Hand-over after visiting a clinical research laboratory, for the design office.

They clear fat from serum and pellet fine particles in a benchtop air-driven ultracentrifuge. They need a fixed-angle rotor with a bench stand to load it in. Other users of the instrument would bring sales to 300 sets a year.

**Samples.** Six at once, 175 µL each, in their open, round-bottomed plastic tubes: 4.8 mm across, 19.9 mm long, 0.2 mm wall. They want at least 130,000 x g at the outer end of the sample at 95,000 rpm, with no spilling. The samples must be covered during a run by something disposable. One thumb must fit and free it, with no more than 40 N. Tubes come out with tweezers.

**Instrument (fixed).**
- Air lifts and spins the rotor; there is no shaft. Speed is 95,000 ± 5,000 rpm.
- The stator is a 100° cone. Drive jets strike between 9 and 13 mm radius. The rotor must be smooth from 5 to 7.5 mm for levitation air, and beyond 14 mm, where it rests on a pad.
- The guard admits 38 mm diameter and 35 mm height. The air lifts 45 g, samples included.
- To stop the rotor, a pin with a conical end rises about 3 mm on the axis. It centres on a round edge 4 to 6 mm across at the rotor's lowest face, with under 1 N mm of torque. The laboratory must be able to renew the rubbed surface once or twice a year without harming the rotor.

**Safety.** Peak stress at 100,000 rpm must stay below half of yield.

**Bench.** The stand may take 60 x 60 mm. Under the thumb the rotor may lean 2° at most.

**Surroundings.** Used at 2 to 40 °C, washed with mild detergent and wiped with 70% ethanol.

**Cost.** Works cost under 300 euros a set, and no more than 4,000 euros of tooling in total.

**Design reasoning**

**What 100,000 rpm asks for**

The top of the speed band sets the strength and 95,000 rpm sets the field. At 95,000 rpm the angular speed is 9,948 rad/s, so 130,000 x g needs liquid at a radius of 12.9 mm or more. I put the outermost point of each tube cavity at 14.7 mm. Inside a 0.2 mm tube wall the liquid reaches 14.5 mm, and 9,948² x 0.0145 / 9.81 gives 146,000 x g.

**How far to lean the tubes**

The tube angle is squeezed from both sides. With the outer end fixed at 14.7 mm, a steeper lean pulls the mouths towards the axis. Six mouths 60° apart are as far from each other as they are from the axis. At 30° that distance is 3.4 mm, and 5 mm holes would run into one another. At 18° it is 6.7 mm, which leaves 1.7 mm between bores at the mouth plane, or about 0.5 mm between their lead-ins at the narrowest point, and more further down.

A shallower lean spills. At speed the liquid stands up as a nearly vertical wall, and whatever lies inside the tube's outer lip is lost. At 10° a tube keeps only about 110 µL. At 18° the lip's inner face is at 9.0 mm radius, and the tube holds 16.6 mm² x 10.4 mm plus 25 mm³ of round end beyond it, about 198 µL. A 175 µL sample then has its surface near 9.5 mm. So I choose 18°.

Each cavity is 5.0 mm across, for a 4.8 mm tube. The tube slides in by its own weight, swells about 4% at speed and is then carried by the metal. The cavity is 20.2 mm deep with a ball-shaped floor, so the tube ends 0.3 mm below the surface round its mouth. A lead-in widens the mouth to 6 mm.

**A slim body instead of a wide one**

The underside must be the stator's 100° cone. Above it the body narrows to a collar to hold it by. A wide upper cone, 30° from the axis, would put more metal far out and make the rotor steadier. With the same collar and a 2 mm belt it grows to about 39 mm across and 45 g bare, so it fails on both the guard and the lift. I take 19°, nearly parallel to the cavities, with a 34 mm belt. The rotor is 31 mm high. The thinnest metal outside a cavity is 1.8 mm, towards the smooth outer band of the lower cone; at the neck it is 1.9 mm.

The price is steadiness. I estimate the polar moment of inertia at 1.13 times the transverse one. Above 1, wobble does not meet running speed, but the margin is small, so opposite tubes must be well matched.

The metal volume is about 13.1 cm³. In titanium that is 58 g, too heavy to lift. In aluminium it is 37 g. A plain solid disc 34 mm across would see about 37 MPa at its centre at 100,000 rpm. A central hole can double that and the cavities concentrate it further; my estimate of the peak is 145 MPa. Alloy 6061, with about 275 MPa of yield, just misses the factor of two. 7075-T6, at about 500 MPa, passes with room, so I use it.

**Air below, fingers above**

Twenty-four flutes take the jets. They run from 8 to 13.5 mm radius and leave smooth bands on both sides. Each lies in a plane 4.5 mm beside the axis, which slants it to the jets. It is 1.5 mm wide, about 0.7 mm deep, and runs out at both ends, so one arc of a small ball mill cuts it.

On top, a recess 12.5 mm across and 8 mm deep breaks into the cavities, so tweezers reach the tubes' sides. Below it is a 10 mm bore, ending 14 mm below the rim. The corners are rounded, 0.5 and 1.5 mm, for a swab. Where a cavity passes the recess floor, the metal towards the bore is only 0.9 mm thick, but it thickens quickly below. The collar is 24 mm across with a 0.4 mm step under it, so fingers don't slip when lifting.

**A cover that one thumb can work**

A screwed lid would add mass, threads to clean and another part to balance. I prefer a loose plastic disc under a lip. The rim opens at 21.6 mm and widens to 22.4 mm at 0.9 mm depth. From there a seat falls inward at 18°, square to the cavities. The disc is LDPE, 22.6 mm across and 0.2 mm thick. A thumb dishes it, its edge passes the lip and springs out beneath. Pressing the centre harder rucks the edge up into a fold to grip.

Thickness decides the force. I estimate 18 to 25 N to free a 0.3 mm disc, and 35 N if friction is high. LDPE stiffens towards 2 °C by more than the 15% that takes this past 40 N. Bending stiffness goes with the cube of thickness, so 0.2 mm is only 0.30 times as stiff: 5 to 7 N, and 10 N with high friction. If the cold doubles the stiffness, that becomes 21 N. A 0.25 mm disc would then still need just over 40 N, so I take 0.2 mm.

**A brake face to throw away**

If the pin rubbed the aluminium, every stop would wear the expensive part. A PTFE sleeve in the tip takes the rubbing on its lower inner edge. It is 7.4 mm across in a 7.3 mm hole, 7 mm long, and flush. The hole's floor takes the pin's thrust, and the press only has to resist the small torque. Between 20 and 2 °C PTFE shrinks about 0.5%, or 0.04 mm here, which leaves 0.06 mm of press.

Glue would make renewal messy. The 5 mm bore is the core size of M6: a tap run in against the floor jacks the sleeve out. The tap is 6 mm across in a 7.3 mm hole, so it never touches the rotor's wall.

**Keeping a cone upright**

A conical seat centres the rotor, but alone it behaves like a ball joint under an off-centre thumb. I add a 34.4 mm bore round the belt. The rotor pivots about 14 mm or more above it, so 0.2 mm of play allows about 0.8° of lean. The seat touches only between 14.5 and 16 mm radius, on the smooth band. An opening below clears the flutes, and the tip hangs 2.1 mm above the bench. The stand is black acetal, 51 mm square and 15.5 mm high, with a shallow 37.5 mm well on top.

**Making 300 a year**

An injection mould for the stand would use up the tooling money by itself, so it is milled from plate. Well, bore and seat are cut in one set-up, to share an axis.

The rotor is turned from 35 mm bar, top first, leaving a spigot. Held by that spigot on an angle plate, it is indexed for the cavities, which are drilled, reamed and ball-milled to equal depth. Soft jaws then hold it for the lower cone and brake hole, and the flutes are milled. It is deburred, balanced and given a thin clear anodise, about 0.01 mm, with the brake hole masked.

The sleeve is turned from rod. The disc is punched from film with a sharp ring die, which leaves a clean edge where a router would snatch the film and a laser would melt it. The tubes are bought.

**Order of assembly**

The sleeve is pressed into the finished rotor until it bottoms. Balance is checked again, the rotor is proof-spun with a cover on, and it is set in its stand. The user slides in matched tubes, then rubs the cover under the rim.

**Check against the brief**

- Six 175 µL samples in the given tube: met.
- Field: met, 146,000 x g at 95,000 rpm and 131,000 at 90,000.
- No spilling: met by calculation, 198 µL held at speed, and about 185 before the tube swells, against 175.
- Cover fitted and freed below 40 N: met by calculation, about 21 N to free it with high friction and twice the stiffness in the cold, and about half that to fit it. Before release the disc must be freed by thumb at 2 °C. At 0.2 mm it may hold less firmly at speed than a thicker one. The disc touches the tubes' inner lips while it is pressed. Its hold and seal at speed also need a spin before release.
- Tweezers reach the tubes: met, through about 5 mm of open side. Whether a tube springs back free after a run at 4% stretch is to be tested; if it sticks, the cavity must be tighter than 5.0 mm.
- Stator cone and smooth bands: met. Drive from the flutes, and so the running speed: to be tested.
- Guard: met, 34 mm across and 31 mm high.
- Lifted mass: met, 36.9 + 0.4 sleeve + 0.1 cover + 1.4 of filled tubes = 38.8 g.
- Brake edge: met, about 5 mm at the lowest face. The sleeve's life is not shown: its edge rubs at up to 26 m/s, and 1 N mm makes 10 W there. Heat and wear per stop must be worked out; if it can't last six months, it needs a filled grade. Renewal without harm: the tap clears the wall, but whether its end scuffs the floor is to be tested. PTFE creeps, so the press after months of use is to be tested.
- Stress below half of yield: estimated at under a third. A proof spin doesn't show the peak, which must be worked out by finite elements on the drawn shape before release.
- Stand footprint: met, 51 x 51 mm. Lean: met, about 0.8°.
- 2 to 40 °C: a new sleeve keeps 0.06 mm of cold press at nominal size, so the tolerances of hole and sleeve must be set to take less than that. Detergent and ethanol: met by the choice of materials, except in the masked brake hole. Trapped wash water corrodes bare 7075, so the hole must be anodised too, and sized for it.
- Works cost and tooling: not costed. Bar, plate and sheet stock with no moulds serve both, but quotes for parts, fixtures and ring die are needed to settle them.

Nothing locks the rotor into the stand, so the two must not be carried tilted.

design.py (build123d, millimetres) builds the pieces and their assembly, and ends with product, the parts list, where each made piece names the folder of its shop programs. Its other words: bodies: what moves as one, the first standing still; joins: how the copies of a body hold; joints: a tree, each at 0 in the pose drawn; after: joints that move first; loose: taken away before the rest moves; flexible: thin and springy; order: each copy with the way it comes from, and how far; show: about six seconds of the product at work; beside: lies by the product; prop: only held or worked on; bends: pressed aside as the other moves; yearly: how many are made in a year; spec: the ratings, loads, sizes and flows of such a product; turn: leaves its place by turning.

FILE: design.py
from math import radians, sin, sqrt, tan

from build123d import *


# Rotor, outside; z = 0 at its tip
ROTOR_H = 31
COLLAR_D, COLLAR_H, RIM_EDGE = 24, 2.7, 0.4
NECK = 0.4  # step under the collar
BODY_ANGLE, BELT_D = 19, 34
TURBINE_ANGLE = 50  # half of the 100 degree cone that rides on the instrument's stator
TIP_D = 9.6

# Rotor, top
RIM_D, RIM_H = 21.6, 0.9
UNDERCUT = 0.4  # behind the rim's lip, about square to the cap's seat
RECESS_D, RECESS_DEPTH = 12.5, 8  # lets tweezers reach the tubes
BORE_D = 10
BORE_DEPTH, BORE_CORNER, LEDGE_CORNER = 14, 1.5, 0.5  # corners that a swab can wipe

CAVITIES, CAVITY_ANGLE, FIRST_CAVITY = 6, 18, 45
CAVITY_D, CAVITY_DEPTH, R_MAX = 5, 20.2, 14.7  # a tube ends 0.3 below the cap's seat; at speed it swells to the wall, and springs back free
MOUTH_D, MOUTH_ANGLE = CAVITY_D + 1, 60  # lead-in

# Turbine flutes: each lies in a plane that passes beside the axis, which slants it to the jets
FLUTES, FLUTE_W, FLUTE_DEPTH, FLUTE_OFFSET = 24, 1.5, 0.7, 4.5
FLUTE_FROM_R, FLUTE_TO_R = 8, 13.5  # plain bands remain for levitation air and for the pad

# Brake bushing, whose lower inner edge the instrument's brake pin rubs
SOCKET_D, SOCKET_DEPTH = 7.3, 7
SOCKET_LEAD = 0.2
BUSH_PRESS, BUSH_NOSE, BUSH_NOSE_ANGLE = 0.1, 0.6, 20  # 0.06 of the press is left at 2 C
BUSH_BORE = 5  # core size of M6: a tap run in against the socket's floor jacks a worn bushing out

# Stand
STAND_W, STAND_H, STAND_CORNER, STAND_EDGE = 51, 15.5, 6, 1.5
WELL_D, WELL_DEPTH = 37.5, 1.2
GUIDE_D, GUIDE_LEAD = BELT_D + 0.4, 0.5  # bore round the belt, which keeps the rotor upright under a thumb
SEAT_D, SEAT_DEPTH = 32, 4  # upper edge of the conical seat, on the guide's floor
RELIEF_D = 29  # opening under the seat, clear of the flutes
FOOT_EDGE = 0.3

# Consumables
CAP_D, CAP_T = 22.6, 0.2  # flat when free, dished under the lip; thin enough that a press on its centre rucks the edge up to be gripped
CAP_AT = Vector(-21, 37, 0)  # it lies on the bench while the rotor is loaded
TUBE_D, TUBE_L, TUBE_WALL = 4.8, 19.9, 0.2  # at speed, 175 uL stand at the least sample radius of 9.5

SEAT_SLOPE = tan(radians(CAVITY_ANGLE))  # the cap's seat is square to the cavities
TURBINE_SLOPE = 1 / tan(radians(TURBINE_ANGLE))
UNDERCUT_R = RIM_D / 2 + UNDERCUT
NECK_R, NECK_Z = COLLAR_D / 2 - NECK, ROTOR_H - COLLAR_H - NECK
BELT_TOP = NECK_Z - (BELT_D / 2 - NECK_R) / tan(radians(BODY_ANGLE))
MOUTH_R = R_MAX - CAVITY_D / 2 - (CAVITY_DEPTH - CAVITY_D / 2) * sin(radians(CAVITY_ANGLE))
CAVITY_TURNS = [FIRST_CAVITY + k * 360 / CAVITIES for k in range(CAVITIES)]
ROTOR_Z = STAND_H - SEAT_DEPTH - (SEAT_D - TIP_D) / 2 * TURBINE_SLOPE  # the seated rotor's tip above the bench


def turbine_z(r):
    """Height of the turbine cone at a radius."""
    return (r - TIP_D / 2) * TURBINE_SLOPE


def seat_z(r):
    """Height of the cap's seat at a radius."""
    return ROTOR_H - RIM_H - (UNDERCUT_R - r) * SEAT_SLOPE


def mouth(turn):
    """The middle of a cavity's mouth, with z pointing out of the cavity."""
    return Rot(0, 0, turn) * Pos(MOUTH_R, 0, seat_z(MOUTH_R)) * Rot(0, -CAVITY_ANGLE, 0)


def flute_floor():
    """The arc of a flute's floor in its own plane, from the inner end outward."""
    ends = [(sqrt(r**2 - FLUTE_OFFSET**2), turbine_z(r)) for r in (FLUTE_FROM_R, FLUTE_TO_R)]
    return SagittaArc(*ends, FLUTE_DEPTH)


def make_rotor():
    with BuildPart() as cavity:
        with BuildSketch(Plane.XZ):
            with BuildLine():
                r = CAVITY_D / 2
                lead = (MOUTH_D / 2 - r) / tan(radians(MOUTH_ANGLE / 2))
                wall = Polyline((0, -CAVITY_DEPTH), (0, lead), (MOUTH_D - r, lead), (r, -lead), (r, r - CAVITY_DEPTH))
                RadiusArc(wall @ 1, wall @ 0, r)
            make_face()
        revolve(axis=Axis.Z)

    floor = flute_floor()
    with BuildPart() as flute:
        with BuildSketch():
            SlotOverall(2 * floor.radius, FLUTE_W)
            split(bisect_by=Plane.YZ)
        revolve(axis=Axis.Y)

    with BuildPart() as rotor:
        with BuildSketch(Plane.XZ) as section:
            Polygon(
                (0, SOCKET_DEPTH), (SOCKET_D / 2, SOCKET_DEPTH), (SOCKET_D / 2, 0),  # socket
                (TIP_D / 2, 0), (BELT_D / 2, turbine_z(BELT_D / 2)), (BELT_D / 2, BELT_TOP),  # turbine cone and belt
                (NECK_R, NECK_Z), (COLLAR_D / 2, ROTOR_H - COLLAR_H), (COLLAR_D / 2, ROTOR_H),  # neck and collar
                (RIM_D / 2, ROTOR_H), (UNDERCUT_R, seat_z(UNDERCUT_R)), (RECESS_D / 2, seat_z(RECESS_D / 2)),  # undercut and seat
                (RECESS_D / 2, ROTOR_H - RECESS_DEPTH), (BORE_D / 2, ROTOR_H - RECESS_DEPTH),  # recess
                (BORE_D / 2, ROTOR_H - BORE_DEPTH), (0, ROTOR_H - BORE_DEPTH), align=None)  # central bore
            fillet(section.vertices().group_by(Axis.Y)[-1].sort_by(Axis.X)[-1], RIM_EDGE)
            chamfer(section.vertices().group_by(Axis.Y)[0].sort_by(Axis.X)[0], SOCKET_LEAD)
            fillet(section.vertices().sort_by_distance((RECESS_D / 2, ROTOR_H - RECESS_DEPTH))[0], LEDGE_CORNER)
            fillet(section.vertices().sort_by_distance((BORE_D / 2, ROTOR_H - BORE_DEPTH))[0], BORE_CORNER)
        revolve(axis=Axis.Z)
        with Locations(*[mouth(turn) for turn in CAVITY_TURNS]):
            add(cavity.part, mode=Mode.SUBTRACT)
        with PolarLocations(0, FLUTES), Locations((floor.arc_center.X, FLUTE_OFFSET, floor.arc_center.Y)):
            add(flute.part, mode=Mode.SUBTRACT)
    return rotor.part


def make_bushing():
    r = (SOCKET_D + BUSH_PRESS) / 2
    with BuildPart() as bushing:
        with BuildSketch(Plane.XZ):
            Polygon((BUSH_BORE / 2, 0), (r, 0), (r, SOCKET_DEPTH - BUSH_NOSE),
                    (r - BUSH_NOSE * tan(radians(BUSH_NOSE_ANGLE)), SOCKET_DEPTH), (BUSH_BORE / 2, SOCKET_DEPTH), align=None)
        revolve(axis=Axis.Z)
    return bushing.part


def make_stand():
    with BuildPart() as stand:
        with BuildSketch():
            RectangleRounded(STAND_W, STAND_W, STAND_CORNER)
        extrude(amount=STAND_H)
        fillet(stand.edges().group_by(Axis.Z)[-1], STAND_EDGE)
        with BuildSketch(Plane.XZ) as hollow:
            Polygon((0, 0), (RELIEF_D / 2, 0), (RELIEF_D / 2, ROTOR_Z + turbine_z(RELIEF_D / 2)),  # relief
                    (SEAT_D / 2, STAND_H - SEAT_DEPTH), (GUIDE_D / 2, STAND_H - SEAT_DEPTH),  # seat
                    (GUIDE_D / 2, STAND_H - WELL_DEPTH), (WELL_D / 2, STAND_H - WELL_DEPTH),  # guide
                    (WELL_D / 2, STAND_H), (0, STAND_H), align=None)  # well
            chamfer(hollow.vertices().sort_by_distance((GUIDE_D / 2, STAND_H - WELL_DEPTH))[0], GUIDE_LEAD)
        revolve(axis=Axis.Z, mode=Mode.SUBTRACT)
        chamfer(stand.edges().group_by(Axis.Z)[0], FOOT_EDGE)
    return stand.part


def make_cap():
    with BuildPart() as cap:
        with BuildSketch():
            Circle(CAP_D / 2)
        extrude(amount=CAP_T)
    return cap.part


def make_tube():
    with BuildPart() as tube:
        with Locations((0, 0, TUBE_D / 2)):
            for r, mode in ((TUBE_D / 2, Mode.ADD), (TUBE_D / 2 - TUBE_WALL, Mode.SUBTRACT)):
                Sphere(r, mode=mode)
                Cylinder(r, TUBE_L - TUBE_D / 2, align=(Align.CENTER, Align.CENTER, Align.MIN), mode=mode)
    return tube.part


SEATED = Pos(0, 0, ROTOR_Z)
TUBE_PLACES = [SEATED * mouth(turn) * Pos(0, 0, -CAVITY_DEPTH) for turn in CAVITY_TURNS[2::3]]  # one balanced pair

if __name__ == "__main__":
    tube = make_tube()
    assembly = Compound(children=[
        Location() * make_stand(),  # Stand-1
        SEATED * make_rotor(),  # Rotor-1
        SEATED * make_bushing(),  # Bushing-1
        *[place * tube for place in TUBE_PLACES],  # Tube
        Pos(CAP_AT) * make_cap(),  # Cap-1
    ])

LIFT, DRAW, CAP_LIFT = 20, 24, 10  # travel of the rotor out of its stand, a tube out of its cavity, the cap off the rim
ROTOR_N, TUBE_N = 0.36, 0.002  # weights of the rotor and of a filled tube
TUBE_WAYS = [Plane(place).z_dir for place in TUBE_PLACES]
CAP_MIDDLE = CAP_AT + (0, 0, CAP_T / 2)
CAP_FITTED = Vector(0, 0, ROTOR_Z + seat_z(UNDERCUT_R) + CAP_T / 2)  # its edge lies in the root of the undercut
CAPPED = {"cap.turn": 180}
BY_COLLAR = {"grip": "Rotor-1", "at": [COLLAR_D / 2, 0, ROTOR_Z + ROTOR_H - COLLAR_H / 2], "by": ["weight"], "source": "worked"}
BY_LIP = {"joint": "tube 1", "grip": "Tube-1", "at": (TUBE_PLACES[0] * Pos(-TUBE_D / 2, 0, TUBE_L - 1)).position,
          "hold": "Rotor-1", "by": [["Tube-1", "Rotor-1"]], "source": "worked"}
BY_CAP = {"joint": "cap.slide", "grip": "Cap-1", "at": CAP_MIDDLE, "hold": "Rotor-1", "by": [["Cap-1", "Rotor-1"]], "source": "worked"}

product = {
    "name": "Air-driven fixed-angle rotor, 6 x 175 uL, with stand",
    "yearly": 300,
    "pieces": {
        "Stand": {"folder": "stand", "material": "acetal (POM)", "finish": "#23252e plastic"},
        "Rotor": {"folder": "rotor", "material": "aluminium 7075-T6", "finish": "aluminium"},  # clear anodised
        "Bushing": {"folder": "bushing", "material": "PTFE", "finish": "white plastic"},
        "Cap": {"folder": "cap", "material": "LDPE", "finish": "white plastic", "flexible": True},
        "Tube": {"bought": "thin-wall ultracentrifuge tube 4.8 x 19.9, 175 uL", "material": "PP medical", "finish": "clear", "grams": 0.05, "prop": True},
    },
    "bodies": {"stand": ["Stand-1"], "rotor": ["Rotor-1", "Bushing-1"], "cap": ["Cap-1"], "tube 1": ["Tube-1"], "tube 2": ["Tube-2"]},
    "joins": [["Bushing-1", "Rotor-1", "press"]],
    "joints": [
        {"name": "rotor", "type": "turn-slide", "on": "stand", "moves": "rotor", "at": SEATED.position, "axis": [0, 0, 1], "range": [0, LIFT],
         "after": CAPPED, "loose": True},
        # The cap is loose: its turn is the hand's way from the bench over onto the rotor, its slide snaps it under the lip
        {"name": "cap", "type": "turn-slide", "on": "rotor", "moves": "cap", "at": (CAP_MIDDLE + CAP_FITTED) / 2, "axis": [0, 0, 1],
         "about": CAP_AT.cross(CAP_FITTED).normalized(), "range": {"slide": [0, CAP_LIFT], "turn": [0, 180]},
         "after": {"cap.slide": CAP_LIFT, **CAPPED}, "loose": True},
        *[{"name": f"tube {k}", "type": "slide", "on": "rotor", "moves": f"tube {k}", "at": place.position, "axis": way, "range": [0, DRAW], "loose": True}
          for k, (place, way) in enumerate(zip(TUBE_PLACES, TUBE_WAYS), 1)],
    ],
    "bends": [["Cap-1", "Rotor-1"]],  # drawn flat, at its real interference with lip and undercut, which dishes it
    "beside": ["Cap-1"],
    "order": [
        {"put": ["Stand-1"]},
        {"group": "rotor", "steps": [{"put": ["Rotor-1"]}, {"put": ["Bushing-1"], "from": [0, 0, -1], "travel": SOCKET_DEPTH + 3}]},
        {"put": ["@rotor"], "from": [0, 0, 1], "travel": LIFT},
        *[{"put": [f"Tube-{k}"], "from": way, "travel": DRAW} for k, way in enumerate(TUBE_WAYS, 1)],
        {"put": ["Cap-1"], "from": [0, 0, 1], "travel": LIFT},
    ],
    "show": [
        {"move": {"tube 1": DRAW}, "seconds": 0.5}, {"move": {"tube 1": 0}, "seconds": 0.5},
        {"move": {"tube 2": DRAW}, "seconds": 0.5}, {"move": {"tube 2": 0}, "seconds": 0.5},
        {"move": {"cap.slide": CAP_LIFT}, "seconds": 0.2}, {"move": CAPPED, "seconds": 0.7}, {"move": {"cap.slide": 0}, "seconds": 0.5},
        {"move": {"rotor.slide": LIFT}, "seconds": 0.6},
        {"move": {"rotor.turn": 720}, "seconds": 1.6, "steady": True},
        {"move": {"rotor.slide": 0}, "seconds": 0.6},
    ],
    "spec": {
        "rpm": 95000, "rcf": 149000, "wetted": ["Tube-1", "Tube-2"], "meets": ["water", "ethanol"], "range_c": [2, 40],
        "loads": [{"on": "Rotor-1", "newtons": 15, "way": [0, 0, -1], "at": [RIM_D / 2, 0, ROTOR_Z + ROTOR_H]}],  # a thumb on the cap's edge
        "acts": [
            {"act": "tube into hole", **BY_LIP, "from": DRAW, "to": 0, "curve": [[DRAW, -TUBE_N], [0, -TUBE_N]]},
            {"act": "rub the cap in under the rim", **BY_CAP, "from": CAP_LIFT, "to": 0, "curve": [[CAP_LIFT, 0], [RIM_H, 0], [0.6, 2], [0.3, 3], [0, 3]]},
            {"act": "lift", **BY_COLLAR, "hold": "Stand-1", "joint": "rotor.slide", "from": 0, "to": LIFT, "curve": [[0, ROTOR_N], [LIFT, ROTOR_N]]},
            {"act": "lower onto the stator pad", **BY_COLLAR, "mate": "stator pad", "curve": [[0, -ROTOR_N], [LIFT, -ROTOR_N]]},
            {"act": "lift off the stator pad", **BY_COLLAR, "mate": "stator pad", "curve": [[0, ROTOR_N], [LIFT, ROTOR_N]]},
            {"act": "set back in the stand", **BY_COLLAR, "hold": "Stand-1", "joint": "rotor.slide", "from": LIFT, "to": 0, "curve": [[LIFT, -ROTOR_N], [0, -ROTOR_N]]},
            {"act": "press the cap's centre until its edge rucks up, and pick it out", **BY_CAP, "from": 0, "to": CAP_LIFT,
             "curve": [[0, 0], [0.1, 6], [0.3, 1.5], [RIM_H, 0], [CAP_LIFT, 0]]},
            {"act": "tube from hole, with tweezers", **BY_LIP, "from": 0, "to": DRAW, "curve": [[0, TUBE_N], [DRAW, TUBE_N]]},
        ],
    },
}
